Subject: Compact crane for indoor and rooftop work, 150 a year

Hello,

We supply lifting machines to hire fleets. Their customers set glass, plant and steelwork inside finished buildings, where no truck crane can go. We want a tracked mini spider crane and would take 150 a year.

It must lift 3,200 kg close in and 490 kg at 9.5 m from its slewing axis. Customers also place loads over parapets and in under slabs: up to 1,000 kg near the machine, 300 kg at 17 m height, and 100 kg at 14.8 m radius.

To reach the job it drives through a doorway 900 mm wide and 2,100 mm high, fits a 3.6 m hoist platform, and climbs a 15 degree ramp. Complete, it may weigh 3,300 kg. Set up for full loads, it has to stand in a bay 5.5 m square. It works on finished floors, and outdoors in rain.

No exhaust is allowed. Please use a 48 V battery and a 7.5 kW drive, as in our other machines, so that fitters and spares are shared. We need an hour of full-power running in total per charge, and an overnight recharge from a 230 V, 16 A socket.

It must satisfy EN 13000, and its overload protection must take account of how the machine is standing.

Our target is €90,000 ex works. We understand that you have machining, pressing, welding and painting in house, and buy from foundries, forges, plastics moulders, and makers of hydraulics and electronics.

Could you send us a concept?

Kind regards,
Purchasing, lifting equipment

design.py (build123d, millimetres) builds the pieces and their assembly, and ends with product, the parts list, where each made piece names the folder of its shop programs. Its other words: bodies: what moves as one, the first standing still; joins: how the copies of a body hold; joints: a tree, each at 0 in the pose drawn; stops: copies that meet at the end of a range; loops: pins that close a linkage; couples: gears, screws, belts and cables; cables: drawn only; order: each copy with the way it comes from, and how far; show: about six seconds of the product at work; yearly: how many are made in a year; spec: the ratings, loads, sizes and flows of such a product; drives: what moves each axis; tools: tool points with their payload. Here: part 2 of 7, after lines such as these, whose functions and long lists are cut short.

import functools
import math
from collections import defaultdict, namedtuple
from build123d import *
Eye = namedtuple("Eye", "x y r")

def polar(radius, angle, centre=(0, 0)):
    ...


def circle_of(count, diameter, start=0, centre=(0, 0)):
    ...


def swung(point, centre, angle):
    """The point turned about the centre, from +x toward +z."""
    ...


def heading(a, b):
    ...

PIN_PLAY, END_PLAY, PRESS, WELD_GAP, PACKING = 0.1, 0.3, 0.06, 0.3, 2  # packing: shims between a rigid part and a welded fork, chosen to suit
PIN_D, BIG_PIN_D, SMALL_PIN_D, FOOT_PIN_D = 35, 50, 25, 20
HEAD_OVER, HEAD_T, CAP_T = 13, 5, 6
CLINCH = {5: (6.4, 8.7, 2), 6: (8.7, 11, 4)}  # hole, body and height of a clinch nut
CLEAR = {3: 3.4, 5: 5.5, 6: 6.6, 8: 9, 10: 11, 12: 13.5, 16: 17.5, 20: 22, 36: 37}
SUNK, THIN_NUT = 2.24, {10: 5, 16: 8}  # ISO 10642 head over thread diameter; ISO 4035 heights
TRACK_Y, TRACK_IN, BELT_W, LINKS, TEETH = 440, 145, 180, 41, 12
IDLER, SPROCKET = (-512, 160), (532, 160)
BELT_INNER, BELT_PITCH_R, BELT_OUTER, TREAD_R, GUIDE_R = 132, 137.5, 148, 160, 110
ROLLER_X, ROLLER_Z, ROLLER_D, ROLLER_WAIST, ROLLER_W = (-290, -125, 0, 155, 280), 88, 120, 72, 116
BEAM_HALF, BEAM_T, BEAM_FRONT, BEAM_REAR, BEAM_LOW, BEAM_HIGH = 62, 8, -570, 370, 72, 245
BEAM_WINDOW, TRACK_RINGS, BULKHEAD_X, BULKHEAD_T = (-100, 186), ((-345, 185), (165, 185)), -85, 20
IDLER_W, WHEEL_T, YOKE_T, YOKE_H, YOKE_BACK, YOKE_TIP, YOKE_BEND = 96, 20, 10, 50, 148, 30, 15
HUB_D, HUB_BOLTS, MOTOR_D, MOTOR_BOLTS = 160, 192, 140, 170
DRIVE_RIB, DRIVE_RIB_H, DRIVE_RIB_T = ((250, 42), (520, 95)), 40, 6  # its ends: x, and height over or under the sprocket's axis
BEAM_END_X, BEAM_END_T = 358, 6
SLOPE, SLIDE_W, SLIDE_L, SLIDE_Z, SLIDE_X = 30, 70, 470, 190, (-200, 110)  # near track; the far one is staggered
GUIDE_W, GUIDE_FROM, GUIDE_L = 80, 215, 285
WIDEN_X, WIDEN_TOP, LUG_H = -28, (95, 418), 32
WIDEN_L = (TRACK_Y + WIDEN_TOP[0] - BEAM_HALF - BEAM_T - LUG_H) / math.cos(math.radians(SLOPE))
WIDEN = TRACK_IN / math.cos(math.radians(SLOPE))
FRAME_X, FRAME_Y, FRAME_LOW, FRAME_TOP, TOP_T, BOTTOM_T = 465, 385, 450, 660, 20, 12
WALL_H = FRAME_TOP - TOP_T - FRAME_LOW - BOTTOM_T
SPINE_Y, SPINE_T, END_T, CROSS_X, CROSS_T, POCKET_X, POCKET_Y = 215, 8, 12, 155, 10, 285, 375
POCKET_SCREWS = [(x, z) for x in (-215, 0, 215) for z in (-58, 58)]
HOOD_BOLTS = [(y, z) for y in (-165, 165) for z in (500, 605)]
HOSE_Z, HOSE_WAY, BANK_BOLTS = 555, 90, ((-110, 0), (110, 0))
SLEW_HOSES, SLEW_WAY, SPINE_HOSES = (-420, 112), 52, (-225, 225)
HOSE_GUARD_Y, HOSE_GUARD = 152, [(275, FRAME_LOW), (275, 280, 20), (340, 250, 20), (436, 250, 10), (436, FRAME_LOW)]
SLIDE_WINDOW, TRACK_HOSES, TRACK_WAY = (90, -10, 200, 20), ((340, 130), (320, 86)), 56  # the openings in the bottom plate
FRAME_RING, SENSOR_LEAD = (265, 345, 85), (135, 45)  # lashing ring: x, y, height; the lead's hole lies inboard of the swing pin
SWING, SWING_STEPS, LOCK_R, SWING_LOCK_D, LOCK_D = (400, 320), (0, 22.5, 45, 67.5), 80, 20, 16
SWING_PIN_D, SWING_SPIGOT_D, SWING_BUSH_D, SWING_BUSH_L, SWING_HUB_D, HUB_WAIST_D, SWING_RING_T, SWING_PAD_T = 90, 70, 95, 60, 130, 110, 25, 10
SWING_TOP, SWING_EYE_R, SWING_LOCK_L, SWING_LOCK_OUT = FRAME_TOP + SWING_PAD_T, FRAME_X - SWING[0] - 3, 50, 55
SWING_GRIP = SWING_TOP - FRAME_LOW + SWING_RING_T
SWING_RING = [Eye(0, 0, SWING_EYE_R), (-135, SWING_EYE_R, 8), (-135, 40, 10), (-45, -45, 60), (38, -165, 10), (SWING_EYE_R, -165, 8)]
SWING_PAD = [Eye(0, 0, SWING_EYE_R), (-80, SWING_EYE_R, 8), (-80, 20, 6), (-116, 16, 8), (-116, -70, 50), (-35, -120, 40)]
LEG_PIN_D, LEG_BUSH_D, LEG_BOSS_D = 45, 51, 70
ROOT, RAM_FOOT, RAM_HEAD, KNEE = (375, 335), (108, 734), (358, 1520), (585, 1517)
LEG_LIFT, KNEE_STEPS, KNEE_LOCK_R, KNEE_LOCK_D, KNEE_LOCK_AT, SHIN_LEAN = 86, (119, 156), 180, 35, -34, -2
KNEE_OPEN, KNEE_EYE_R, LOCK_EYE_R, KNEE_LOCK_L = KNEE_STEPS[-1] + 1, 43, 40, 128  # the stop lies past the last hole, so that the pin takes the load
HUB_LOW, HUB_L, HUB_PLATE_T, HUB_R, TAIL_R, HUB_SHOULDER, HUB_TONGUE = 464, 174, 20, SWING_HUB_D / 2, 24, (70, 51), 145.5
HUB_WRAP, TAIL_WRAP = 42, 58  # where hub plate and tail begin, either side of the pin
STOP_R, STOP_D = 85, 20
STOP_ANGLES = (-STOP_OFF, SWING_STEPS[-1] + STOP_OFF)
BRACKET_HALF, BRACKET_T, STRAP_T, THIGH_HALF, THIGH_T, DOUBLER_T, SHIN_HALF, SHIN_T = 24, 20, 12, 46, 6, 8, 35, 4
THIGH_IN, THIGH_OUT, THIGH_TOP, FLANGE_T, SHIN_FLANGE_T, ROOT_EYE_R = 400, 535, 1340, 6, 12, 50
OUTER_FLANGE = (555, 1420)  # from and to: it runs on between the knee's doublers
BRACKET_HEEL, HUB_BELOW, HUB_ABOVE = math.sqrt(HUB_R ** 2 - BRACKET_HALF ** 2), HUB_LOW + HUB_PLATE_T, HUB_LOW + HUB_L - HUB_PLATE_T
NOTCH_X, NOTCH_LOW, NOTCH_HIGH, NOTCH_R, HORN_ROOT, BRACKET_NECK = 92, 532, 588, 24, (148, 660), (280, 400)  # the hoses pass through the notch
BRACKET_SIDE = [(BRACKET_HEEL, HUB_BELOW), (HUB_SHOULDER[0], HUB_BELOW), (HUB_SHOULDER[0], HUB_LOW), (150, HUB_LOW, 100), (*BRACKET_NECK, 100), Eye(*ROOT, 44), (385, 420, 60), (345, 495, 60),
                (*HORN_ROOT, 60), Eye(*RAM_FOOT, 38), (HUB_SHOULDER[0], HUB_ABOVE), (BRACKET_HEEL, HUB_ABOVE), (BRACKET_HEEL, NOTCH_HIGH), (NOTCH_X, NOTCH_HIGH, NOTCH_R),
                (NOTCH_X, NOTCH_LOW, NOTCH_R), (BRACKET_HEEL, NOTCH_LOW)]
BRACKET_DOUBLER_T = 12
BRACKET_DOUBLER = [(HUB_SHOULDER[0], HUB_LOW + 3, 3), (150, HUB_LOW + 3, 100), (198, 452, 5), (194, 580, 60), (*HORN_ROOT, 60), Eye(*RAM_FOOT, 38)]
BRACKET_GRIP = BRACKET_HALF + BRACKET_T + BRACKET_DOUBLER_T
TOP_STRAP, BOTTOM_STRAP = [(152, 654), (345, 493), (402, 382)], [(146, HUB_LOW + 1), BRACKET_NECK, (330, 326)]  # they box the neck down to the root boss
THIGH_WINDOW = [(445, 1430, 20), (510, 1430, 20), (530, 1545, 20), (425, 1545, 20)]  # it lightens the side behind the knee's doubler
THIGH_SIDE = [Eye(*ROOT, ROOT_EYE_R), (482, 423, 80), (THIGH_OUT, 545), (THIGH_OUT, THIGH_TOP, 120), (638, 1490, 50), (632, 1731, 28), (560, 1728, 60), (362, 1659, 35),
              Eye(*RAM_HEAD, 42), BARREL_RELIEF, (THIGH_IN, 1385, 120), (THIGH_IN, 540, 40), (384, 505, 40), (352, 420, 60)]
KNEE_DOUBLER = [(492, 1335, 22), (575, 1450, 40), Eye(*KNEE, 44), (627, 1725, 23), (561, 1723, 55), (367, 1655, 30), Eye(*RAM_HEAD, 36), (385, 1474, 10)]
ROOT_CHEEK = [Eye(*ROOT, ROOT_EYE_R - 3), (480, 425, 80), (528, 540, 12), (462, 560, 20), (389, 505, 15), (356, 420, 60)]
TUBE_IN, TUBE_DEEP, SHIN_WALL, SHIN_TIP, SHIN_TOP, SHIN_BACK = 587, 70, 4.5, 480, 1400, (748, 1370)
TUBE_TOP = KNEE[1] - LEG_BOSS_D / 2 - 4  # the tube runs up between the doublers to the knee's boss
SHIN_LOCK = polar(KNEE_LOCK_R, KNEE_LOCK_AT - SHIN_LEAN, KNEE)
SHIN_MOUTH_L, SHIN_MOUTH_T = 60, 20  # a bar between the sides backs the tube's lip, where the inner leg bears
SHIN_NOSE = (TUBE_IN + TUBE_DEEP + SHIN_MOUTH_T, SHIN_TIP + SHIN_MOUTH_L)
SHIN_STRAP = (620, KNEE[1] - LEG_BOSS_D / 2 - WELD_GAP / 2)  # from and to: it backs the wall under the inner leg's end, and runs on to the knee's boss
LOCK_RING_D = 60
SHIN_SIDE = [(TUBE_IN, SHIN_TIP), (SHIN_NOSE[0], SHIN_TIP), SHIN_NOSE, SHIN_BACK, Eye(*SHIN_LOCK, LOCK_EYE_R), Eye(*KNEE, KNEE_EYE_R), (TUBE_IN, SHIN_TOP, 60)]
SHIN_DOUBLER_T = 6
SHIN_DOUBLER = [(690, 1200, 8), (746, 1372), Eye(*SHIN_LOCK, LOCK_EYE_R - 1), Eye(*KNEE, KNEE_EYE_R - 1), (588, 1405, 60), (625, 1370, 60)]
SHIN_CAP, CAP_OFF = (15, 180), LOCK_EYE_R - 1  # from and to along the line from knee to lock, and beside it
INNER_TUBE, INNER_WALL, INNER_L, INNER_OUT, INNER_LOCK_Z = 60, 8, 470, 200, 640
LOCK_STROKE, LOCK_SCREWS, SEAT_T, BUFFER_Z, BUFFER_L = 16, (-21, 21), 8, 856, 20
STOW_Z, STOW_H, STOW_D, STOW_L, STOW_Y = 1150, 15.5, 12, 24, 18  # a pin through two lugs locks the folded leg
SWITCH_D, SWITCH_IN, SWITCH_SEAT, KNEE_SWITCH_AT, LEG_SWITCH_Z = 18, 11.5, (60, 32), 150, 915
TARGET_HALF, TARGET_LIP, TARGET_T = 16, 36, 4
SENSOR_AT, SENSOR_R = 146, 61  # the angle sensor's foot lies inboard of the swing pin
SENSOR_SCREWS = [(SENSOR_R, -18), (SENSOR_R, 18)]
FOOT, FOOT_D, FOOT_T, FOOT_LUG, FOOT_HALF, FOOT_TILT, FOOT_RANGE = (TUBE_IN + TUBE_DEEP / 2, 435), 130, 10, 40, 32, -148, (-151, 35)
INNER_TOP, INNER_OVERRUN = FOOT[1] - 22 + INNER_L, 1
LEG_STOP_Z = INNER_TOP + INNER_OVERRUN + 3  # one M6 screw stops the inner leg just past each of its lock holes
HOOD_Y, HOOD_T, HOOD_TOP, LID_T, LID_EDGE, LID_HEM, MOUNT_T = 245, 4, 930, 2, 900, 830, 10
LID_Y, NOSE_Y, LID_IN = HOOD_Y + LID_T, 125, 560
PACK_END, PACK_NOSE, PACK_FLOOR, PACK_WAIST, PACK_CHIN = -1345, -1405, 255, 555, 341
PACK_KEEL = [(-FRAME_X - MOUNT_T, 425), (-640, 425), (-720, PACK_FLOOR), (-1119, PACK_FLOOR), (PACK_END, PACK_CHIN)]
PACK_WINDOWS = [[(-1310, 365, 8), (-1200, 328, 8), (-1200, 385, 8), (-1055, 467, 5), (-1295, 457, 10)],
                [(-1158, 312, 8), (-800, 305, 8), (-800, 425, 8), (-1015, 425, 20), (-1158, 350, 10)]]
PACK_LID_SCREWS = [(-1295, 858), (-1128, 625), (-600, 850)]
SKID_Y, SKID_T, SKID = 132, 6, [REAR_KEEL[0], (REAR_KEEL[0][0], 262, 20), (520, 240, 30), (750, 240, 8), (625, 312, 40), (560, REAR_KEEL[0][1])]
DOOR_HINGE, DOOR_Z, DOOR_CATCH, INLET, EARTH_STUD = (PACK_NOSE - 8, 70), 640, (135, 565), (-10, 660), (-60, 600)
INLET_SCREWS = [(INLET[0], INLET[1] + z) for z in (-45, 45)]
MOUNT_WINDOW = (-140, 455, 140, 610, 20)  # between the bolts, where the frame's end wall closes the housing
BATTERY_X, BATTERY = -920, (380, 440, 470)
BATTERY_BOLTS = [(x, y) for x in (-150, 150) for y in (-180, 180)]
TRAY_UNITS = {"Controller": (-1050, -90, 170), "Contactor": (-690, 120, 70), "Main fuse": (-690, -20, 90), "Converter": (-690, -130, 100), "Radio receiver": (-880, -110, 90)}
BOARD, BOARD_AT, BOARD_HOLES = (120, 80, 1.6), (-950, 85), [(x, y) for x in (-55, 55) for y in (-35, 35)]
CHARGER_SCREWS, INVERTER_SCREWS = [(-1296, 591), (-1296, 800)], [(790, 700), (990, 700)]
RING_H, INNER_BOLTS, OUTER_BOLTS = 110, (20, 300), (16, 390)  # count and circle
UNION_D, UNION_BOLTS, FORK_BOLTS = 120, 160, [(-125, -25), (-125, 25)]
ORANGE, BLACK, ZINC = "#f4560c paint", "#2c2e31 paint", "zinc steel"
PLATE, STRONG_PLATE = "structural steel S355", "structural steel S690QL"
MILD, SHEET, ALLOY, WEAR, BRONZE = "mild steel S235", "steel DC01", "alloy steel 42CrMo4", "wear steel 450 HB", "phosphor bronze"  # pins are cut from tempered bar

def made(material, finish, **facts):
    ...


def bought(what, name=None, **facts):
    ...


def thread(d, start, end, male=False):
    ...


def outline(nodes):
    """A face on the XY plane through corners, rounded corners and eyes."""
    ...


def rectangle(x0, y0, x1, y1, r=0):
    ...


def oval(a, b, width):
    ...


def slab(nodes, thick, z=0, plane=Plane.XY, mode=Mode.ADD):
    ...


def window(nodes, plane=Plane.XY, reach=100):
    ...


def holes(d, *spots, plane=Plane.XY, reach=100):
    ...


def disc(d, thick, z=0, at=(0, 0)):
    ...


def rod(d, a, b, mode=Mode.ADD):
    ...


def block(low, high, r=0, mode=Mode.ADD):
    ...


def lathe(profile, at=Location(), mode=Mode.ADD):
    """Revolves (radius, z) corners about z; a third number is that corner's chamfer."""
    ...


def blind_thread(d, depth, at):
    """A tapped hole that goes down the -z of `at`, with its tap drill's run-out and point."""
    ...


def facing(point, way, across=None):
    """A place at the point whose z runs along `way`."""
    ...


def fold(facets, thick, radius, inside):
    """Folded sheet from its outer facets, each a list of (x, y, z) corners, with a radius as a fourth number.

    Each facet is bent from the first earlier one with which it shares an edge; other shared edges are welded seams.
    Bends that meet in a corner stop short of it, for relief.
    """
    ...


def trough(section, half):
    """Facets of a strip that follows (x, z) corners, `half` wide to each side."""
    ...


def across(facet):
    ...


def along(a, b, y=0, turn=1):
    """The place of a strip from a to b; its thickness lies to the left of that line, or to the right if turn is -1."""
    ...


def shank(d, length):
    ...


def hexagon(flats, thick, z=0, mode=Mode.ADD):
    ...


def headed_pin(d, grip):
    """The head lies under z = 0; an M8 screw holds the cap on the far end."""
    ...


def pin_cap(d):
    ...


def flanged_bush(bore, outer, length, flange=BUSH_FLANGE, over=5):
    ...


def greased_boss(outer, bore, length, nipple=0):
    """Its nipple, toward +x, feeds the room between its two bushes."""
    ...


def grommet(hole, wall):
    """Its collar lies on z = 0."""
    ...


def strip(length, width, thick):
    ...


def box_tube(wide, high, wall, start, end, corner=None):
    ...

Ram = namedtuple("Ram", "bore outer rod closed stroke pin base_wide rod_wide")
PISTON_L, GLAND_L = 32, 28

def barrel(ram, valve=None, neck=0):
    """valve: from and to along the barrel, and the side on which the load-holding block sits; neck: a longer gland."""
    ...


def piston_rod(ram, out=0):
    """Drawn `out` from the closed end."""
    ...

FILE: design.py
def tele_rod(bore, rod_d, stroke, shoulder, stud, long):
    """A hollow rod that feeds both sides of the piston through its threaded end."""
    floor = -GLAND_L - PISTON_L - stroke
    with BuildPart() as plunger:
        lathe([(0, floor), (bore / 2 - 0.05, floor), (bore / 2 - 0.05, floor + PISTON_L), (rod_d / 2, floor + PISTON_L), (rod_d / 2, shoulder), (stud / 2, shoulder),
               (stud / 2, shoulder + long, 1), (0, shoulder + long)])
    return plunger.part


# ---------------------------------------------------------------- tracks

@bought("non-marking rubber track 180 x 72 x 41 with steel cores", finish="#b9b5ac rubber", material="rubber", grams=30000)
def make_track_belt():
    straight, bow = SPROCKET[0] - IDLER[0], math.pi * BELT_PITCH_R

    def link(k):
        """The place of link k: x along the belt, y outward from the wheel's centre, z across."""
        run = k * 2 * (straight + bow) / LINKS % (2 * (straight + bow))
        turns, run = divmod(run, straight + bow)
        angle = -math.degrees(min(run, bow) / BELT_PITCH_R) - 180 * turns
        return Pos(*(SPROCKET, IDLER)[int(turns)]) * Rot(0, 0, angle) * Pos(max(run - bow, 0), 0)

    half = BELT_W / 2
    tread = outline([(-22, BELT_OUTER - 4), (22, BELT_OUTER - 4), (14, TREAD_R), (-14, TREAD_R)])
    guide = outline([(-13, BELT_INNER + 1), (13, BELT_INNER + 1), (7, GUIDE_R), (-7, GUIDE_R)])
    with BuildPart() as belt:
        slab(oval(IDLER, SPROCKET, 2 * BELT_OUTER), BELT_W, -half)
        window(oval(IDLER, SPROCKET, 2 * BELT_INNER))
        add([link(k + 0.5 + way / 4) * Solid.extrude(Pos(-7, 0, way * 13) * tread, (14, 0, way * (half - 13))) for k in range(LINKS) for way in (-1, 1)])  # staggered chevrons
        add([link(k + 0.5) * Solid.extrude(Pos(0, 0, z) * guide, (0, 0, 18)) for k in range(LINKS) for z in (-31, 13)])
        add([link(k) * Pos(-21, BELT_INNER - 6, -11.5) * Solid.make_box(42, 26, 23) for k in range(LINKS)], mode=Mode.SUBTRACT)
        slab(oval(IDLER, SPROCKET, 2 * TREAD_R), 2 * BELT_W, -BELT_W, mode=Mode.INTERSECT)
    return belt.part


def beam_side(rear):
    slab([(BEAM_FRONT, 130, 10), (BEAM_FRONT + 45, BEAM_LOW, 10), *rear, (BEAM_FRONT, BEAM_HIGH, 10)], BEAM_T)
    holes(CLEAR[12], *[(x, ROLLER_Z) for x in ROLLER_X])


def tension_screws():
    return [(BEAM_WINDOW[0] + x, BEAM_WINDOW[1]) for x in (-70, 70)]


@made(PLATE, BLACK)
def make_beam_outer_side():
    x, z = BEAM_WINDOW
    with BuildPart() as side:
        beam_side([(BEAM_REAR, BEAM_LOW, 10), (BEAM_REAR, BEAM_HIGH)])
        window(oval((x - 28, z), (x + 28, z), 60))
        holes(6, *tension_screws())
    return side.part


@made(PLATE, BLACK)
def make_beam_inner_side():
    with BuildPart() as side:
        beam_side([(BEAM_REAR, BEAM_LOW, 80), Eye(*SPROCKET, 104), (BEAM_REAR + 10, BEAM_HIGH, 40)])
        holes(MOTOR_D + 1, SPROCKET)
        holes(CLEAR[10], *circle_of(6, MOTOR_BOLTS, 0, SPROCKET))
    return side.part


@made(PLATE, BLACK)
def make_beam_cap():
    """Its sloping edges shed mud; it lies along y."""
    edge = BEAM_HALF + BEAM_T - 1
    with BuildPart() as cap:
        fold(trough([(-edge, 4.4), (34 - edge, 22), (edge - 34, 22), (edge, 4.4)], (BEAM_REAR + 340) / 2), 5, 10, (0, 0, -50))
    return cap.part


@made(PLATE, BLACK)
def make_beam_bulkhead():
    with BuildPart() as wall:
        slab(rectangle(-BEAM_HALF, IDLER[1] - 24, BEAM_HALF, BEAM_HIGH - 5), BULKHEAD_T)
        holes(CLEAR[16], (0, IDLER[1]))
    return wall.part


@made(PLATE, BLACK)
def make_beam_end_wall():
    """Closes the beam between the last roller and the sprocket."""
    with BuildPart() as wall:
        slab(rectangle(-BEAM_HALF, BEAM_LOW + 5, BEAM_HALF, BEAM_HIGH), BEAM_END_T)
    return wall.part


@made(PLATE, BLACK)
def make_drive_rib():
    """One over and one under the travel motor take the belt's pull, which lies beside the inner side plate, into the beam."""
    long = round(math.dist(*DRIVE_RIB))
    with BuildPart() as rib:
        slab([(0, 0), (long, 0), (long, 10), (long - 50, DRIVE_RIB_H, 20), (70, DRIVE_RIB_H, 20), (0, 10)], DRIVE_RIB_T)
    return rib.part


@made(PLATE, BLACK)
def make_yoke_rail():
    return strip(190, 15, 10)


@made(PLATE, BLACK)
def make_track_slide():
    """Mitred where it meets the beam."""
    with BuildPart() as slide:
        box_tube(SLIDE_W, SLIDE_W, 6, -SLIDE_W, SLIDE_L)
        split(bisect_by=Plane.XY.rotated((0, -SLOPE, 0)), keep=Keep.TOP)
    return slide.part


@made(PLATE, BLACK)
def make_widening_lug():
    with BuildPart() as lug:
        slab([(-32, 0), (32, 0), Eye(0, LUG_H, 24)], 10)
        holes(FOOT_PIN_D, (0, LUG_H))
    return lug.part


@made(SHEET, "#9a9a92 paint")
def make_tension_cover():
    x, z = BEAM_WINDOW
    with BuildPart() as cover:
        slab(rectangle(x - 82, z - 42, x + 82, z + 42, 34), 2)
        holes(CLEAR[6], *tension_screws())
    return cover.part


def sealed_bore(half):
    """The inside of a wheel whose bearings and face seals lie between the collars of its axle."""
    return [(26.05, half), (26.05, half - 10), (15.05, half - 10), (15.05, 10 - half), (26.05, 10 - half), (26.05, -half)]


def sealed_axle(half, ends, screw):
    with BuildPart() as shaft:
        lathe([(0, ends[0]), (26, ends[0], 1), (26, 9.9 - half), (15, 9.9 - half), (15, half - 9.9), (26, half - 9.9), (26, ends[1], 1), (0, ends[1])])
        for end in ends:
            rod(screw, (0, 0, end), (0, 0, end - math.copysign(22, end)), Mode.SUBTRACT)
    return shaft.part


def axle_threads(ends, screw):
    return [thread(screw, (0, 0, end), (0, 0, end - math.copysign(22, end))) for end in ends]


ROLLER_UNIT, IDLER_UNIT = (f"{wheel}, hardened, oil-filled with face seals, 25 kN" for wheel in ("track roller 120", "track idler 264"))
ROLLER_ENDS, IDLER_ENDS = (-BEAM_HALF, BEAM_HALF - PACKING), (YOKE_T + 1 - BEAM_HALF, BEAM_HALF - 1 - YOKE_T)


@bought(ROLLER_UNIT, finish=BLACK, material="steel", grams=4400)
def make_track_roller():
    tread, waist, half = ROLLER_D / 2, ROLLER_WAIST / 2, ROLLER_W / 2
    with BuildPart() as roller:
        lathe([(tread, -half, 2), (tread, -34), (waist, -34), (waist, 34), (tread, 34), (tread, half, 2), *sealed_bore(half)])
    return roller.part


@bought(ROLLER_UNIT, finish="steel", material="steel", grams=950, threads=axle_threads(ROLLER_ENDS, 12))
def make_roller_axle():
    return sealed_axle(ROLLER_W / 2, ROLLER_ENDS, 12)


@bought(IDLER_UNIT, finish=BLACK, material="steel", grams=9000)
def make_idler_disc():
    half, rim_half = IDLER_W / 2, WHEEL_T / 2
    with BuildPart() as wheel:
        lathe([(36, -half, 1), (36, -rim_half), (BELT_INNER, -rim_half, 1), (BELT_INNER, rim_half, 1), (36, rim_half), (36, half, 1), *sealed_bore(half)])
        holes(36, *circle_of(6, 176, 30))
    return wheel.part


@bought(IDLER_UNIT, finish="steel", material="steel", grams=850, threads=axle_threads(IDLER_ENDS, 10))
def make_idler_axle():
    return sealed_axle(IDLER_W / 2, IDLER_ENDS, 10)


@made(MILD, BLACK)
def make_idler_yoke():
    half, h = BEAM_HALF - 1, YOKE_H / 2
    arm = [(-YOKE_TIP, half, -h), (YOKE_BACK, half, -h), (YOKE_BACK, half, h), (-YOKE_TIP, half, h)]
    with BuildPart() as yoke:
        fold([[arm[1], arm[2], *across(arm)[2:0:-1]], arm, across(arm)], YOKE_T, YOKE_BEND, (0, 0, 0))
        rod(20, (YOKE_BACK - 20, 0, 0), (YOKE_BACK + 5, 0, 0), Mode.SUBTRACT)
        for way in (1, -1):
            with Locations(facing((0, way * half, 0), (0, way, 0))):
                CounterSinkHole(CLEAR[10] / 2, SUNK * 5, YOKE_T + 1, 90)
    return yoke.part


ADJUSTER_L, VALVE_RISE = BULKHEAD_X - IDLER[0] - YOKE_BACK, 35


@bought("track adjuster: grease cylinder, 40 stroke, and recoil spring, 12 kN preload", finish=BLACK, material="steel", grams=5200,
        threads=[thread(20, (0, 0, 0), (0, 0, -YOKE_T), True), thread(16, (0, 0, ADJUSTER_L), (0, 0, ADJUSTER_L + BULKHEAD_T + 17), True)])
def make_track_adjuster():
    """Its grease valve, toward +x, and its nut lie behind the beam's cover."""
    stud = ADJUSTER_L + BULKHEAD_T + 17
    coils = [(r, z + step) for z in range(12, 150, 20) for r, step in ((26, 0), (33, 4), (33, 12), (26, 16))]
    with BuildPart() as adjuster:
        lathe([(0, -YOKE_T), (10, -YOKE_T, 1), (10, 0), (33, 0), (33, 10), (26, 10), *coils, (26, 150), (33, 150), (33, 160), (18, 160), (18, 180), (30, 180, 2), (30, ADJUSTER_L, 2),
               (8, ADJUSTER_L), (8, stud, 1), (0, stud)])
        rod(14, (0, 0, ADJUSTER_L - 30), (38, 0, ADJUSTER_L - 30))
        rod(6.5, (0, 0, ADJUSTER_L - 30), (46, 0, ADJUSTER_L - 30))
    return adjuster.part


@made(WEAR, BLACK)
def make_sprocket():
    root, tip = BELT_INNER, BELT_OUTER - 2
    with BuildPart() as wheel:
        disc(2 * root, WHEEL_T)
        with PolarLocations(0, TEETH):
            add(Solid.extrude(outline([(root - 4, -18), (tip, -8, 5), (tip, 8, 5), (root - 4, 18)]), (0, 0, WHEEL_T)))
        holes(HUB_D + 0.4, (0, 0))
        holes(CLEAR[10], *circle_of(6, HUB_BOLTS))
    return wheel.part


FINAL_DRIVE = "two-speed hydraulic travel motor 14/7 cc with planetary gearbox 25:1 and spring brake"


@bought(FINAL_DRIVE, finish=BLACK, material="cast iron", grams=15000, threads=[thread(10, (x, y, 0), (x, y, 14)) for x, y in circle_of(6, MOTOR_BOLTS)])
def make_travel_motor():
    with BuildPart() as motor:
        lathe([(0, -85), (MOTOR_D / 2, -85, 8), (MOTOR_D / 2, 0), (98, 0), (98, 14), (55, 14), (55, 120), (0, 120)])
        holes(10, *circle_of(6, MOTOR_BOLTS))
    return motor.part


@bought(FINAL_DRIVE, finish=BLACK, material="cast iron", grams=9000, threads=[thread(10, (x, y, 52), (x, y, 36)) for x, y in circle_of(6, HUB_BOLTS)])
def make_drive_hub():
    face = BEAM_HALF - WHEEL_T / 2
    with BuildPart() as hub:
        lathe([(55.05, 14.2), (HUB_D / 2, 14.2), (HUB_D / 2, face - 16), (106, face - 16), (106, face), (HUB_D / 2, face), (HUB_D / 2, 132, 4), (60, 132), (60, 142, 3), (0, 142),
               (0, 120.2), (55.05, 120.2)])
        holes(10, *circle_of(6, HUB_BOLTS))
        for spot in circle_of(8, 138, 22.5):  # the cover's screws
            disc(11, 4, 132, spot)
        for spot in circle_of(2, 84):  # oil plugs
            disc(16, 2, 142, spot)
    return hub.part


WIDEN_RAM = Ram(40, 50, 25, WIDEN_L - WIDEN, WIDEN, FOOT_PIN_D, 30, 30)
WIDEN_CYLINDER = "hydraulic cylinder 40/25 x 167 with check valves"


@bought(WIDEN_CYLINDER, finish=BLACK, material="steel", grams=2200)
def make_widening_barrel():
    return barrel(WIDEN_RAM)


@bought(WIDEN_CYLINDER, finish="chrome", material="steel", grams=1500)
def make_widening_rod():
    return piston_rod(WIDEN_RAM, WIDEN)


@made(ALLOY, ZINC)
def make_widening_pin():
    return headed_pin(FOOT_PIN_D, 52)


# ---------------------------------------------------------------- centre frame

CORNERS = [(sx, sy) for sy in (-1, 1) for sx in (-1, 1)]


def round_swing(radius, angle):
    """At each swing pin, the point that lies `angle` inboard of the bracket's tail."""
    x, y = polar(radius, angle)
    return [(sx * (SWING[0] - x), sy * (SWING[1] - y)) for sx, sy in CORNERS]


def deck(thick, pin_d):
    slab(rectangle(-FRAME_X, -FRAME_Y, FRAME_X, FRAME_Y, FRAME_X - SWING[0]), thick)
    holes(pin_d, *round_swing(0, 0))


@made(PLATE, BLACK)
def make_frame_top():
    with BuildPart() as top:
        deck(TOP_T, SWING_PIN_D)
        holes(SWING_LOCK_D + 0.5, *[spot for step in SWING_STEPS for spot in round_swing(LOCK_R, step)])
        holes(UNION_D + 1, (0, 0))
        holes(16, *circle_of(*INNER_BOLTS))
        holes(6, *[(sx * (SWING[0] + x), sy * (SWING[1] + y)) for sx, sy in CORNERS for x, y in (swung(spot, (0, 0), SENSOR_AT) for spot in SENSOR_SCREWS)])
        holes(14, *[(sx * (SWING[0] - SENSOR_LEAD[0]), sy * (SWING[1] - SENSOR_LEAD[1])) for sx, sy in CORNERS])
        holes(8, *circle_of(4, UNION_BOLTS, 45))
        holes(SLEW_WAY, SLEW_HOSES)
    return top.part


@made(PLATE, BLACK)
def make_frame_bottom():
    """It ties each swing pin to the one across from it, and is open only for slides, cross plates and hoses."""
    (wide, start, end, corner), slot, reach = SLIDE_WINDOW, (CROSS_T + WELD_GAP) / 2, SPINE_Y - SPINE_T - 9
    with BuildPart() as bottom:
        deck(BOTTOM_T, SWING_SPIGOT_D)
        for way in (1, -1):
            window(rectangle(way * CROSS_X - slot, -reach, way * CROSS_X + slot, reach))
            for x in SLIDE_X:
                window(rectangle(way * x - wide / 2, way * start, way * x + wide / 2, way * end, corner))
        for sx, sy in ((1, 1), (1, -1), (-1, -1)):
            window(oval(*[(sx * x, sy * y) for x, y in TRACK_HOSES], TRACK_WAY))
        holes(STOP_D + WELD_GAP, *[spot for angle in STOP_ANGLES for spot in round_swing(STOP_R, angle)])
    return bottom.part


@made(MILD, BLACK)
def make_hose_guard():
    """Shields the tracks' hoses where they leave the frame."""
    with BuildPart() as guard:
        slab(HOSE_GUARD, SKID_T)
    return guard.part


@made(WEAR, BLACK)
def make_swing_ring():
    """Doubles the bottom plate where the swing pin pulls outward."""
    with BuildPart() as ring:
        slab(SWING_RING, SWING_RING_T)
        holes(SWING_SPIGOT_D, (0, 0))
    return ring.part


@made(PLATE, BLACK)
def make_swing_pad():
    """Doubles the top plate where the swing pin pushes toward the lock holes, and carries the angle sensor."""
    with BuildPart() as pad:
        slab(SWING_PAD, SWING_PAD_T)
        holes(SWING_PIN_D, (0, 0))
        holes(SWING_LOCK_D + 0.5, *[polar(-LOCK_R, step) for step in SWING_STEPS])
        holes(6, *[swung(spot, (0, 0), SENSOR_AT) for spot in SENSOR_SCREWS])
    return pad.part


@made(PLATE, BLACK)
def make_frame_spine():
    half = FRAME_X - END_T
    with BuildPart() as wall:
        slab(rectangle(-half, -WALL_H / 2, half, WALL_H / 2), SPINE_T)
        holes(HOSE_WAY, *[(x, 0) for x in SPINE_HOSES])
        holes(8, *BANK_BOLTS)
    return wall.part


@made(PLATE, BLACK)
def make_frame_end():
    with BuildPart() as wall:
        slab(rectangle(-SPINE_Y, FRAME_LOW + BOTTOM_T, SPINE_Y, FRAME_TOP - TOP_T), END_T)
        window(oval((-50, HOSE_Z), (50, HOSE_Z), HOSE_WAY))
        holes(12, *HOOD_BOLTS)
    return wall.part


@made(PLATE, BLACK)
def make_frame_cross_plate():
    half, top = SPINE_Y - SPINE_T - 10, FRAME_TOP - TOP_T
    with BuildPart() as wall:
        slab([(-half, 250, 15), (-150, 250, 15), (0, 335, 60), (150, 250, 15), (half, 250, 15), (half, FRAME_LOW + BOTTOM_T), (half + 10, FRAME_LOW + BOTTOM_T),
              (half + 10, top), (-half - 10, top), (-half - 10, FRAME_LOW + BOTTOM_T), (-half, FRAME_LOW + BOTTOM_T)], CROSS_T)
        window(oval((-50, HOSE_Z + 10), (50, HOSE_Z + 10), HOSE_WAY))
    return wall.part


@made(PLATE, BLACK)
def make_track_guide():
    with BuildPart() as guide:
        box_tube(GUIDE_W, GUIDE_W, 4, 0, GUIDE_L)
    return guide.part


@made(PLATE, BLACK)
def make_pocket_wall():
    with BuildPart() as wall:
        slab(rectangle(-POCKET_X, -WALL_H / 2, POCKET_X, WALL_H / 2), 6)
        window(rectangle(-200, -46, 200, 46, 15))
        holes(6, *POCKET_SCREWS)
    return wall.part


@made(SHEET, BLACK)
def make_pocket_cover():
    with BuildPart() as cover:
        slab(rectangle(-235, -69, 235, 69, 10), 3)
        holes(CLEAR[6], *POCKET_SCREWS)
    return cover.part


@made(SHEET, BLACK)
def make_pocket_panel():
    with BuildPart() as panel:
        slab(rectangle(-198, -29, 198, 29, 10), 2)
    return panel.part


@made(PLATE, BLACK)
def make_lashing_lug():
    with BuildPart() as lug:
        slab([(-40, 0), (47, 0), Eye(0, FRAME_RING[2], 22)], 10)
    return lug.part


@made(MILD, BLACK)
def make_swing_stop():
    with BuildPart() as stop:
        disc(STOP_D, HUB_BELOW - FRAME_LOW)
    return stop.part


@bought("rubber grommet for a 90 hole in 8 plate", finish="black rubber", material="rubber", grams=10)
def make_spine_grommet():
    return grommet(HOSE_WAY, SPINE_T)


@bought("rubber grommet for a 52 hole in 20 plate", finish="black rubber", material="rubber", grams=10)
def make_deck_grommet():
    return grommet(SLEW_WAY, TOP_T)


@bought("rubber grommet for a 14 hole in 20 plate", finish="black rubber", material="rubber", grams=2)
def make_lead_grommet():
    return grommet(14, TOP_T)


@bought("valve bank 24 V, 5 proportional sections with CAN driver", finish="steel", material="cast iron", grams=8500)
def make_chassis_valve_bank():
    with BuildPart() as bank:
        block((-125, -40, 0), (125, 40, 12), 4)
        block((-92, -40, 12), (92, 40, 75), 3)
        for x in range(-72, 73, 36):
            rod(32, (x, 0, 75), (x, 0, 120))
        holes(CLEAR[8], *BANK_BOLTS)
    return bank.part


# ---------------------------------------------------------------- outriggers

@made(PLATE, BLACK)
def make_bracket_side():
    with BuildPart() as side:
        slab(BRACKET_SIDE, BRACKET_T)
        holes(LEG_BOSS_D + WELD_GAP, ROOT)
        holes(LEG_PIN_D, RAM_FOOT)
    return side.part


@made(PLATE, BLACK)
def make_bracket_doubler():
    with BuildPart() as doubler:
        slab(BRACKET_DOUBLER, BRACKET_DOUBLER_T)
        window(rectangle(0, NOTCH_LOW, NOTCH_X, NOTCH_HIGH, NOTCH_R))
        holes(LEG_PIN_D, RAM_FOOT)
    return doubler.part


@made(PLATE, BLACK)
def make_bracket_hub_plate():
    """It is bevelled and butt-welded to the hub's collar, and its tongue is welded between the bracket's sides."""
    x, y = HUB_SHOULDER
    half = [(HUB_WRAP, y), (x, y), (x, BRACKET_HALF), (HUB_TONGUE, BRACKET_HALF)]
    with BuildPart() as plate:
        slab([*across(half), *half[::-1]], HUB_PLATE_T)
        holes(SWING_HUB_D + WELD_GAP, (0, 0))
    return plate.part


@made(PLATE, BLACK)
def make_bracket_tail():
    """The upper one takes the drop pin, and the lower one meets the stops."""
    with BuildPart() as tail:
        slab([Eye(-LOCK_R, 0, TAIL_R), Eye(0, 0, HUB_R)], HUB_PLATE_T)
        window(rectangle(-TAIL_WRAP, -SWING_HUB_D, SWING_HUB_D, SWING_HUB_D))
        holes(SWING_HUB_D + WELD_GAP, (0, 0))
        holes(SWING_LOCK_D + 0.5, (-LOCK_R, 0))
    return tail.part


@made(ALLOY, BLACK)
def make_bracket_hub():
    """A collar backs each bush, and the hoses pass in the waist between them."""
    low, high = (z - HUB_LOW - HUB_L / 2 for z in (NOTCH_LOW, NOTCH_HIGH))
    with BuildPart() as hub:
        add(greased_boss(SWING_HUB_D, SWING_BUSH_D, HUB_L))
        lathe([(HUB_WAIST_D / 2, low), (SWING_HUB_D, low), (SWING_HUB_D, high), (HUB_WAIST_D / 2, high)], mode=Mode.SUBTRACT)
    return hub.part


@bought("flanged steel-backed bronze bush 90 x 95 x 60, 250 MPa at rest", finish="bronze", material="steel", grams=360)
def make_swing_bush():
    return flanged_bush(SWING_PIN_D, SWING_BUSH_D, SWING_BUSH_L)

@made(PLATE, BLACK)
def make_bracket_top_strap():
    with BuildPart() as strap:
        fold(trough(TOP_STRAP, BRACKET_HALF), STRAP_T, 15, (200, 0, 500))
        window(oval((55, 0), (125, 0), 30), Plane(along(*TOP_STRAP[:2])), 15)
    return strap.part


@made(PLATE, BLACK)
def make_bracket_bottom_strap():
    with BuildPart() as strap:
        fold(trough(BOTTOM_STRAP, BRACKET_HALF), STRAP_T, 15, (250, 0, 550))
    return strap.part


@made(PLATE, BLACK)
def make_root_boss():
    return greased_boss(LEG_BOSS_D, LEG_BUSH_D, 2 * (THIGH_HALF - 2))


def knee_stop():
    """Where the bar lies that the lower leg's head meets when it is fully open."""
    way = KNEE_LOCK_AT + KNEE_OPEN - math.degrees(math.asin((KNEE_EYE_R - LOCK_EYE_R) / KNEE_LOCK_R))
    return polar(KNEE_EYE_R + STOP_D / 2, way + 90, polar(105, way, KNEE))


KNEE_HOLES = [polar(KNEE_LOCK_R, KNEE_LOCK_AT + step, KNEE) for step in KNEE_STEPS]


@made(PLATE, BLACK)
def make_thigh_side():
    with BuildPart() as side:
        slab(THIGH_SIDE, THIGH_T)
        window(THIGH_WINDOW)
        holes(LEG_PIN_D, ROOT, KNEE, RAM_HEAD)
        holes(KNEE_LOCK_D + 0.5, *KNEE_HOLES)
    return side.part


@made(PLATE, BLACK)
def make_thigh_inner_flange():
    return strip(THIGH_TOP - 450, 2 * THIGH_HALF, FLANGE_T)


@made(PLATE, BLACK)
def make_thigh_outer_flange():
    with BuildPart() as flange:
        slab(rectangle(0, -THIGH_HALF, OUTER_FLANGE[1] - OUTER_FLANGE[0], THIGH_HALF), FLANGE_T)
        holes(6, (BUFFER_Z - OUTER_FLANGE[0], 0))
        holes(44, (INNER_LOCK_Z - OUTER_FLANGE[0], 0))  # takes the folded leg's plunger
    return flange.part


@made(PLATE, BLACK)
def make_knee_doubler():
    with BuildPart() as doubler:
        slab(KNEE_DOUBLER, DOUBLER_T)
        holes(LEG_PIN_D, KNEE, RAM_HEAD)
        holes(KNEE_LOCK_D + 0.5, *KNEE_HOLES)
    return doubler.part


@made(PLATE, BLACK)
def make_root_cheek():
    with BuildPart() as cheek:
        slab(ROOT_CHEEK, DOUBLER_T)
        holes(LEG_PIN_D, ROOT)
    return cheek.part


@made(MILD, BLACK)
def make_knee_stop():
    with BuildPart() as bar:
        disc(STOP_D, 2 * THIGH_HALF, -THIGH_HALF)
    return bar.part


@made(PLATE, BLACK)
def make_shin_side():
    with BuildPart() as side:
        slab(SHIN_SIDE, SHIN_T)
        holes(LEG_BOSS_D + WELD_GAP, KNEE)
        holes(KNEE_LOCK_D + 0.5, SHIN_LOCK)
    return side.part


@made(PLATE, BLACK)
def make_shin_doubler():
    with BuildPart() as doubler:
        slab(SHIN_DOUBLER, SHIN_DOUBLER_T)
        holes(LEG_BOSS_D + WELD_GAP, KNEE)
        holes(KNEE_LOCK_D + 0.5, SHIN_LOCK)
    return doubler.part


SHIN_FLANGE = [SHIN_NOSE, polar(20, heading(SHIN_NOSE, SHIN_BACK), SHIN_BACK)]  # from the mouth bar to just under the lock pin's rings


@made(PLATE, BLACK)
def make_shin_flange():
    return strip(math.dist(*SHIN_FLANGE), 2 * SHIN_HALF, SHIN_FLANGE_T)


@made(PLATE, BLACK)
def make_shin_cap():
    return strip(SHIN_CAP[1] - SHIN_CAP[0], 2 * SHIN_HALF, SHIN_T)


@made(PLATE, BLACK)
def make_shin_tube():
    with BuildPart() as tube:
        box_tube(TUBE_DEEP, 2 * SHIN_HALF, SHIN_WALL, SHIN_TIP, TUBE_TOP)
        holes(LOCK_D + 0.5, (0, INNER_LOCK_Z), plane=Plane.YZ.offset(-TUBE_DEEP / 2), reach=10)
        holes(SWITCH_D + 2, (0, LEG_SWITCH_Z), plane=Plane.YZ.offset(-TUBE_DEEP / 2), reach=10)
        holes(6, (0, LEG_STOP_Z), plane=Plane.YZ.offset(-TUBE_DEEP / 2), reach=10)
    return tube.part


@made(PLATE, BLACK)
def make_shin_mouth_bar():
    return strip(SHIN_MOUTH_L, 2 * SHIN_HALF, SHIN_MOUTH_T)


@made(PLATE, BLACK)
def make_shin_strap():
    """The lower leg's tension flange, which also seats the plunger, the stop screw and the switch."""
    low, high = SHIN_STRAP
    with BuildPart() as strap:
        slab(rectangle(0, -SHIN_HALF, high - low, SHIN_HALF), SEAT_T)
        holes(LOCK_D + 0.5, (INNER_LOCK_Z - low, 0))
        holes(6, *[(INNER_LOCK_Z - low, y) for y in LOCK_SCREWS], (LEG_STOP_Z - low, 0))
        holes(SWITCH_D, (LEG_SWITCH_Z - low, 0))
    return strap.part


@made(PLATE, BLACK)
def make_shin_lock_ring():
    """Inside each of the lower leg's sides, it widens the lock pin's bearing."""
    with BuildPart() as ring:
        disc(LOCK_RING_D, SHIN_DOUBLER_T)
        holes(KNEE_LOCK_D + 0.5, (0, 0))
    return ring.part


@made(PLATE, BLACK)
def make_switch_seat():
    long, wide = SWITCH_SEAT
    with BuildPart() as seat:
        slab(rectangle(-wide / 2, -long / 2, wide / 2, long / 2, 3), SEAT_T)
        holes(SWITCH_D, (0, 0))
    return seat.part


@made(PLATE, BLACK)
def make_stow_lug():
    with BuildPart() as lug:
        slab([(-24, 0), (24, 0), Eye(0, STOW_H, 13)], SEAT_T)
        holes(STOW_D + 0.5, (0, STOW_H))
    return lug.part


@made(PLATE, BLACK)
def make_knee_boss():
    return greased_boss(LEG_BOSS_D, LEG_BUSH_D, 2 * (THIGH_HALF - 2))


@made(ALLOY, BLACK)
def make_inner_leg():
    with BuildPart() as tube:
        box_tube(INNER_TUBE, INNER_TUBE, INNER_WALL, INNER_TOP - INNER_L, INNER_TOP, 1.5 * INNER_WALL)
        holes(LOCK_D + 0.5, (0, INNER_LOCK_Z), (0, INNER_LOCK_Z + INNER_OUT), plane=Plane.YZ.offset(-INNER_TUBE / 2), reach=12)
        holes(FOOT_PIN_D + 0.2, (0, FOOT[1]), plane=Plane.XZ)
    return tube.part


@made(PLATE, BLACK)
def make_leg_target():
    """It stands on the inner leg's far wall, out of the switch's range; only its lip comes before the switch, as the leg reaches its outer stop."""
    far, near, low = (INNER_TUBE - INNER_WALL + TARGET_T) / 2, -INNER_TUBE / 2, 2 * LEG_STOP_Z - INNER_TOP + INNER_OUT
    top = low + TARGET_LIP + 2 * TARGET_T
    with BuildPart() as target:
        fold(trough([(far, INNER_TOP), (far, top), (near, top), (near, low)], TARGET_HALF), TARGET_T, TARGET_T, (0, 0, low))
    return target.part


@made(PLATE, "#5b6068 paint")
def make_foot_disc():
    with BuildPart() as sole:
        disc(FOOT_D, FOOT_T)
    return sole.part


@made(PLATE, "#5b6068 paint")
def make_foot_lug():
    with BuildPart() as lug:
        slab([(-42, 0), (42, 0), Eye(0, FOOT_LUG, 21)], 8)
        holes(FOOT_PIN_D, (0, FOOT_LUG))
    return lug.part


LEG_CLOSED = math.dist(RAM_FOOT, RAM_HEAD)
LEG_RAM = Ram(100, 115, 56, LEG_CLOSED, math.dist(RAM_FOOT, swung(RAM_HEAD, ROOT, -LEG_LIFT)) - LEG_CLOSED, LEG_PIN_D, 2 * BRACKET_HALF - 2, 2 * THIGH_HALF - 2)
LEG_CYLINDER = "hydraulic cylinder 100/56 x 655 with pilot check valves and pressure switch, all rated to hold 420 bar"
GUARD_OFF, GUARD_SCREWS = 60, [(LEG_CLOSED - 12, -18), (LEG_CLOSED - 12, 18)]


@bought(LEG_CYLINDER, finish=BLACK, material="steel", grams=21000)
def make_leg_barrel():
    return barrel(LEG_RAM, (270, 400, 1))


@bought(LEG_CYLINDER, finish="chrome", material="steel", grams=16000, threads=[thread(6, (-GUARD_OFF, y, z), (14 - GUARD_OFF, y, z)) for z, y in GUARD_SCREWS])
def make_leg_rod():
    with BuildPart() as plunger:
        add(piston_rod(LEG_RAM))
        block((-GUARD_OFF, -28, LEG_CLOSED - 24), (-LEG_PIN_D / 2 - 4, 28, LEG_CLOSED))
        for z, y in GUARD_SCREWS:
            rod(6, (-GUARD_OFF, y, z), (14 - GUARD_OFF, y, z), Mode.SUBTRACT)
    return plunger.part


@made(SHEET, BLACK)
def make_rod_guard():
    """A channel on the rod's eye, which covers the rod when the leg is down."""
    web, lip, low, high = -GUARD_OFF - 2, 15 - GUARD_OFF, 115, LEG_CLOSED
    side = [(web, 38, low), (web, 38, high), (lip, 38, high, 6), (lip, 38, low, 6)]
    with BuildPart() as guard:
        fold([[*side[:2], *across(side)[1::-1]], side, across(side)], 2, 2, (0, 0, low))
        holes(CLEAR[6], *[(y, z) for z, y in GUARD_SCREWS], plane=Plane.YZ)
    return guard.part


@made(ALLOY, ZINC)
def make_leg_pin():
    return headed_pin(LEG_PIN_D, 2 * (THIGH_HALF + THIGH_T + DOUBLER_T) + PACKING)


@made(ALLOY, BLACK)
def make_leg_pin_cap():
    return pin_cap(LEG_PIN_D)


@bought("shim washers DIN 988, 45 x 55, packed to 2", finish="steel", material="steel", grams=12)
def make_leg_pin_shim():
    with BuildPart() as shim:
        disc(55, PACKING)
        holes(LEG_PIN_D, (0, 0))
    return shim.part


@made(ALLOY, ZINC)
def make_bracket_pin():
    return headed_pin(LEG_PIN_D, 2 * BRACKET_GRIP + PACKING)


@made(ALLOY, ZINC)
def make_swing_pin():
    """It steps down under the hub, which leaves the frame's lower eye its width."""
    r, spigot, head = (SWING_PIN_D - PIN_PLAY) / 2, (SWING_SPIGOT_D - PIN_PLAY) / 2, (SWING_PIN_D + HEAD_OVER) / 2
    step, end = SWING_TOP - HUB_LOW - END_PLAY, SWING_GRIP + PACKING + END_PLAY
    with BuildPart() as pin:
        lathe([(0, -HEAD_T), (head, -HEAD_T, 1), (head, 0), (r, 0), (r, step, 1), (spigot, step, 2), (spigot, end, 1), (0, end)])
        blind_thread(8, 18, Pos(0, 0, end))
    return pin.part


@made(ALLOY, BLACK)
def make_swing_pin_cap():
    return pin_cap(SWING_SPIGOT_D)


@bought("shim washers DIN 988, 70 x 90, packed to 2", finish="steel", material="steel", grams=39)
def make_swing_pin_shim():
    with BuildPart() as shim:
        disc(90, PACKING)
        holes(SWING_SPIGOT_D, (0, 0))
    return shim.part


@made(ALLOY, ZINC)
def make_foot_pin():
    return headed_pin(FOOT_PIN_D, 2 * FOOT_HALF + 16)


@made(ALLOY, BLACK)
def make_foot_pin_cap():
    return pin_cap(FOOT_PIN_D)


def lock_pin(d, length, high):
    with BuildPart() as pin:
        lathe([(0, high), (d / 2 + 5, high, 1), (d / 2 + 5, 0), (d / 2, 0), (d / 2, -length, 2), (0, -length)])
        slab(rectangle(0, -18, d / 2 + 62, 18, 12), 5, high - 5)
        slab(rectangle(d / 2 + 8, -12, d / 2 + 56, 12, 6), 5, high - 5, mode=Mode.SUBTRACT)
    return pin.part


@bought("detent pin 20 x 50 in tempered steel, with loop handle", finish=ZINC, material="steel", grams=225)
def make_swing_lock():
    return lock_pin(SWING_LOCK_D, SWING_LOCK_L, 12)


@bought("detent pin 12 x 24 with loop handle", finish=ZINC, material="steel", grams=140)
def make_stow_lock():
    return lock_pin(STOW_D, STOW_L, 30)


@bought("detent pin 35 x 128 in tempered 42CrMo4, with loop handle", finish=ZINC, material="steel", grams=1100)
def make_knee_lock():
    return lock_pin(KNEE_LOCK_D, KNEE_LOCK_L, CAP_T)


PLUNGER = "spring-loaded indexing plunger 16 with flange, and a 24 V sensor that is on while its pin is home"
PLUNGER_SENSOR = (30, 7)  # how far it stands out, and how high


@bought(PLUNGER, finish=ZINC, material="steel", grams=180)
def make_plunger_body():
    with BuildPart() as body:
        slab(oval(*[(0, y) for y in LOCK_SCREWS], 28), 6)
        disc(28, 40)
        rod(8, (0, 0, PLUNGER_SENSOR[1]), (PLUNGER_SENSOR[0], 0, PLUNGER_SENSOR[1]))
        lathe([(0, 0), (LOCK_D / 2 + 0.05, 0), (LOCK_D / 2 + 0.05, 20 + LOCK_STROKE), (4.05, 20 + LOCK_STROKE), (4.05, 40), (0, 40)], mode=Mode.SUBTRACT)
        holes(CLEAR[6], *[(0, y) for y in LOCK_SCREWS])
    return body.part


@bought(PLUNGER, finish=ZINC, material="steel", grams=120)
def make_plunger_pin():
    with BuildPart() as pin:
        lathe([(0, 1 - LOCK_STROKE - SEAT_T), (LOCK_D / 2, 1 - LOCK_STROKE - SEAT_T, 1.5), (LOCK_D / 2, 19.9), (4, 19.9), (4, 40.1), (14, 40.1), (14, 58, 3), (0, 58)])
    return pin.part


@bought("rubber washer 20 x 40 x 2.5, drawn squeezed", finish="black rubber", material="rubber", grams=3)
def make_foot_washer():
    with BuildPart() as washer:
        disc(40, FOOT_HALF - INNER_TUBE / 2)
        holes(FOOT_PIN_D, (0, 0))
    return washer.part


@bought("rubber buffer 40 x 20 with M6 stud", finish="black rubber", material="rubber", grams=48, threads=[thread(6, (0, 0, 0), (0, 0, -8), True)])
def make_leg_buffer():
    with BuildPart() as buffer:
        lathe([(0, 0), (20, 0), (20, BUFFER_L, 5), (0, BUFFER_L)])
        shank(6, 8)
    return buffer.part


@bought("two-channel inductive safety switch 24 V, M18 x 1, range 8, with lock nut and lead", finish="steel", material="brass", grams=70, threads=[thread(SWITCH_D, (0, 0, 0), (0, 0, -SWITCH_IN), True)])
def make_leg_switch():
    with BuildPart() as switch:
        lathe([(0, -SWITCH_IN), (SWITCH_D / 2, -SWITCH_IN, 0.6), (SWITCH_D / 2, 18, 1), (0, 18)])
        hexagon(24, 4)
    return switch.part


SWING_SENSOR = "two-channel rotary angle sensor 24 V with CAN, foot and lever"


@bought(SWING_SENSOR, finish=BLACK, material="aluminium", grams=260)
def make_swing_sensor():
    """It stands over the swing pin, with its foot toward +x."""
    with BuildPart() as case:
        block((SENSOR_R - 8, -25, 0), (SENSOR_R + 8, 25, 6), 5)
        block((SENSOR_R - 8, -9, 6), (SENSOR_R + 8, 9, 52), 3)
        block((0, -9, 40), (SENSOR_R + 6, 9, 52))
        lathe([(0, 30), (25, 30), (25, 52), (18, 52), (18, 62, 3), (0, 62)])
        lathe([(0, 30), (5.05, 30), (5.05, 36), (12, 36), (12, 46), (0, 46)], mode=Mode.SUBTRACT)
        holes(CLEAR[6], *SENSOR_SCREWS)
    return case.part


@bought(SWING_SENSOR, finish=ZINC, material="steel", grams=110)
def make_swing_sensor_lever():
    """Its forked end fits between the bracket's sides, and follows them without play."""
    root = HUB_SHOULDER[0]
    half = [(root - 30, 10), (root - 6, BRACKET_HALF - 3), (root + 2, BRACKET_HALF), (root + 14, BRACKET_HALF), (root + 14, BRACKET_HALF - 2),
            (root + 2, BRACKET_HALF - 2), (root - 6, BRACKET_HALF - 5.5), (root - 30, 7)]
    with BuildPart() as lever:
        slab([Eye(0, 0, 12), *across(half), *half[::-1]], 5, 21)
        lathe([(0, 26), (5, 26), (5, 36.1), (11.9, 36.1), (11.9, 45.9), (0, 45.9)])
    return lever.part


# ---------------------------------------------------------------- battery pack and pump housing

def hood_side(keel, end):
    way = math.copysign(1, end)
    slab([*keel, (end, LID_HEM + 8), (end - way * 80, LID_EDGE - 6), (way * LID_IN, LID_EDGE - 6), (way * LID_IN, 800), (keel[0][0], 745)], HOOD_T)


@made(MILD, BLACK)
def make_pack_side():
    with BuildPart() as side:
        hood_side(PACK_KEEL, PACK_END)
        for opening in PACK_WINDOWS:
            window(opening)
        holes(CLINCH[6][0], *PACK_LID_SCREWS)
        holes(CLEAR[6], *CHARGER_SCREWS)
    return side.part


@made(MILD, BLACK)
def make_pack_side_backing():
    with BuildPart() as backing:
        slab([(-1325, 352), (-1150, 288), (-780, 288), (-780, 480), (-1325, 480)], 2)
    return backing.part


@made(MILD, BLACK)
def make_pack_floor():
    facets = trough(PACK_KEEL, HOOD_Y - HOOD_T)
    with BuildPart() as floor:
        fold([facets[2], facets[1], facets[0], facets[3]], HOOD_T, 5, (BATTERY_X, 0, 600))
        holes(CLEAR[10], *[(BATTERY_X + x, y) for x, y in BATTERY_BOLTS], plane=Plane.XY.offset(PACK_FLOOR), reach=10)
        (x0, z0), (x1, z1) = PACK_KEEL[-1], PACK_KEEL[-2]
        ramp = Plane((x0, 0, z0), x_dir=(x1 - x0, 0, z1 - z0), z_dir=(z0 - z1, 0, x1 - x0))
        for x in range(40, 181, 28):  # cooling air for the charger
            window(oval((x, -200), (x, -60), 10), ramp, 10)
    return floor.part


def bow(end, tip, low, high):
    """The three facets that close a housing between its sides."""
    lean = math.atan2(abs(tip - end) - HOOD_T, HOOD_Y - NOSE_Y)
    start = end + math.copysign(HOOD_T * math.cos(lean), end)
    wing = [(tip, NOSE_Y, low), (tip, NOSE_Y, high), (start, HOOD_Y, high), (start, HOOD_Y, low)]
    fold([[*wing[:2], *across(wing)[1::-1]], wing, across(wing)], HOOD_T, 5, (0, 0, low))


def bow_floor(end, tip, half):
    with BuildPart() as floor:
        slab([(end, -HOOD_Y), (tip, -half), (tip, half), (end, HOOD_Y)], HOOD_T)
    return floor.part


@made(MILD, BLACK)
def make_pack_nose():
    with BuildPart() as nose:
        bow(PACK_END, PACK_NOSE, PACK_WAIST + 6, LID_HEM + 8)
        holes(58, INLET, plane=Plane.YZ.offset(PACK_NOSE), reach=10)
        holes(CLINCH[5][0], *INLET_SCREWS, plane=Plane.YZ.offset(PACK_NOSE), reach=10)
        holes(CLEAR[6], EARTH_STUD, plane=Plane.YZ.offset(PACK_NOSE), reach=10)
    return nose.part


TOW_WINDOW, TOW_RING = rectangle(-95, 375, 70, 505, 15), (-10, 465)


@made(MILD, BLACK)
def make_pack_bumper():
    with BuildPart() as bumper:
        bow(PACK_END, PACK_NOSE + 8, PACK_CHIN, PACK_WAIST + 6 - WELD_GAP)
        window(TOW_WINDOW, Plane.YZ.offset(PACK_NOSE), 20)
    return bumper.part


@made(MILD, BLACK)
def make_bumper_backing():
    with BuildPart() as backing:
        slab(rectangle(-110, 360, 85, 520, 5), 6)
    return backing.part


@made(MILD, BLACK)
def make_pack_chin():
    return bow_floor(PACK_END, PACK_NOSE + 8, NOSE_Y)


@made(PLATE, BLACK)
def make_hood_mount():
    with BuildPart() as mount:
        slab(rectangle(-HOOD_Y, 425, HOOD_Y, 745, 3), MOUNT_T)
        window(rectangle(*MOUNT_WINDOW))
        holes(CLEAR[12], *HOOD_BOLTS)
    return mount.part


@made(MILD, BLACK)
def make_hood_bulkhead():
    with BuildPart() as wall:
        fold(trough([(FRAME_X + MOUNT_T + 0.2, 744), (LID_IN, 799), (LID_IN, LID_EDGE - 6)], HOOD_Y - HOOD_T), 2, 3, (800, 0, 600))
    return wall.part


def lid(end, tip, skirt):
    """A faceted lid; `skirt` is the lower edge of its side, from the end that faces the turret. Gives the plane of its brow."""
    way = math.copysign(1, end)
    run = (tip - end) / (LID_Y - NOSE_Y)
    crown, corner = (tip - way * 120, NOSE_Y - 10, HOOD_TOP), (tip - way * 120 - run * 65, NOSE_Y + 55, HOOD_TOP)
    rake = (corner[0] - end - run * (LID_Y - corner[1])) / (HOOD_TOP - LID_HEM)
    brow, hem, eave = (tip, NOSE_Y, LID_HEM), (end, LID_Y, LID_HEM), (end + rake * (LID_EDGE - LID_HEM), LID_Y, LID_EDGE)
    inner, inner_eave = (way * LID_IN, corner[1], HOOD_TOP), (way * LID_IN, LID_Y, LID_EDGE)
    half = [[corner, inner, inner_eave, eave], [eave, inner_eave, *[(c[0], LID_Y, *c[1:]) for c in skirt], hem], [crown, corner, eave, hem, brow]]
    top = [crown, corner, inner, *across([inner, corner, crown])]
    fold([top, [crown, brow, *across([brow, crown])], *half, *map(across, half)], LID_T, 2, (end, 0, 500))
    return Plane((tip, 0, LID_HEM), x_dir=(0, way, 0), z_dir=(way * (HOOD_TOP - LID_HEM), 0, 120))


@made(SHEET, ORANGE)
def make_pack_lid():
    with BuildPart() as cover:
        brow = lid(PACK_END - 22, PACK_NOSE - 27, [(-LID_IN, 803, 5), (-633, 809, 20), (-1132, 597, 12), (-1258, 804, 10)])
        window([(-1204, 838, 5), (-1107, 675, 5), (-800, 800, 5), (-800, 826, 5)], Plane.XZ, 300)
        holes(CLEAR[6], *PACK_LID_SCREWS, plane=Plane.XZ, reach=300)
        window(rectangle(-75, -20, 25, 30, 8), brow, 10)  # finger notch
    return cover.part


@made(SHEET, BLACK)
def make_inlet_door():
    """Its hinge edge lies at x = 0."""
    with BuildPart() as door:
        slab([(0, 490), (105, 440, 10), (145, 485, 10), (165, 632, 10), (145, 672, 10), (0, 735)], 3)
        holes(5, DOOR_CATCH)
    return door.part


@bought("pot magnet 24 with M5 stud", finish=ZINC, material="steel", grams=20, threads=[thread(5, (0, 0, 0), (0, 0, -3), True)])
def make_door_magnet():
    with BuildPart() as magnet:
        lathe([(0, 0), (12, 0), (12, 6, 0.5), (0, 6)])
        shank(5, 3)
    return magnet.part


@made(MILD, BLACK)
def make_corner_guard():
    with BuildPart() as guard:
        slab(rectangle(PACK_END, 450, PACK_END + 14, PACK_WAIST, 3), 3)
    return guard.part


DOOR_HINGE_NAME = "weld-on bullet hinge 100 with friction washer"


@bought(DOOR_HINGE_NAME, finish=BLACK, material="steel", grams=55)
def make_hinge_pin_half():
    with BuildPart() as half:
        lathe([(0, -50), (6, -50, 3), (6, 0), (3.5, 0), (3.5, 30), (0, 30)])
        block((0, -2, -45), (8, 2, -2))
    return half.part


@bought(DOOR_HINGE_NAME, finish=BLACK, material="steel", grams=35)
def make_hinge_socket_half():
    with BuildPart() as half:
        lathe([(3.55, 0.1), (6, 0.1), (6, 50, 3), (0, 50), (0, 31), (3.55, 31)])
        block((-8, -2, 2), (-4, 2, 45))
    return half.part


@bought("ring terminal M6 with toothed washer, for the earth lead", finish="tin", material="copper", grams=3)
def make_earth_tag():
    with BuildPart() as tag:
        slab([Eye(0, 0, 6), Eye(22, 0, 3)], 1.5)
        holes(CLEAR[6], (0, 0))
    return tag.part


@bought("charging inlet IEC 60309, 230 V 16 A", finish="black plastic", material="PA6", grams=150)
def make_charging_inlet():
    with BuildPart() as inlet:
        block((-55, -35, 0), (55, 35, 3), 8)
        disc(57, 50, -50)
        rod(44, (0, 0, 3), (0, 0, -36), Mode.SUBTRACT)
        for x, y in circle_of(3, 18):
            rod(5, (x, y, -37), (x, y, -8))
        holes(CLEAR[5], (-45, 0), (45, 0))
    return inlet.part


@bought("LiFePO4 battery 48 V 200 Ah with BMS and thermistors", finish="#3a3d42 paint", material="steel", grams=112000,
        threads=[thread(d, (x, y, z), (x, y, z + depth)) for x, y in BATTERY_BOLTS for d, z, depth in ((10, 0, 22), (8, BATTERY[2], -18))])
def make_battery():
    long, wide, high = BATTERY
    with BuildPart() as pack:
        block((-long / 2, -wide / 2, 0), (long / 2, wide / 2, high - 4), 12)
        for y in (-60, 60):
            rod(30, (long / 2 - 5, y, high - 70), (long / 2 + 25, y, high - 70))
        for x, y in BATTERY_BOLTS:
            disc(30, 4, high - 4, (x, y))
            rod(10, (x, y, 0), (x, y, 22), Mode.SUBTRACT)
            rod(8, (x, y, high), (x, y, high - 18), Mode.SUBTRACT)
    return pack.part


def tray_screws(name):
    x, y, long = TRAY_UNITS[name]
    return [(x + way * (long / 2 + 9), y) for way in (-1, 1)]


def at_board(spots):
    return [(BOARD_AT[0] + x, BOARD_AT[1] + y) for x, y in spots]
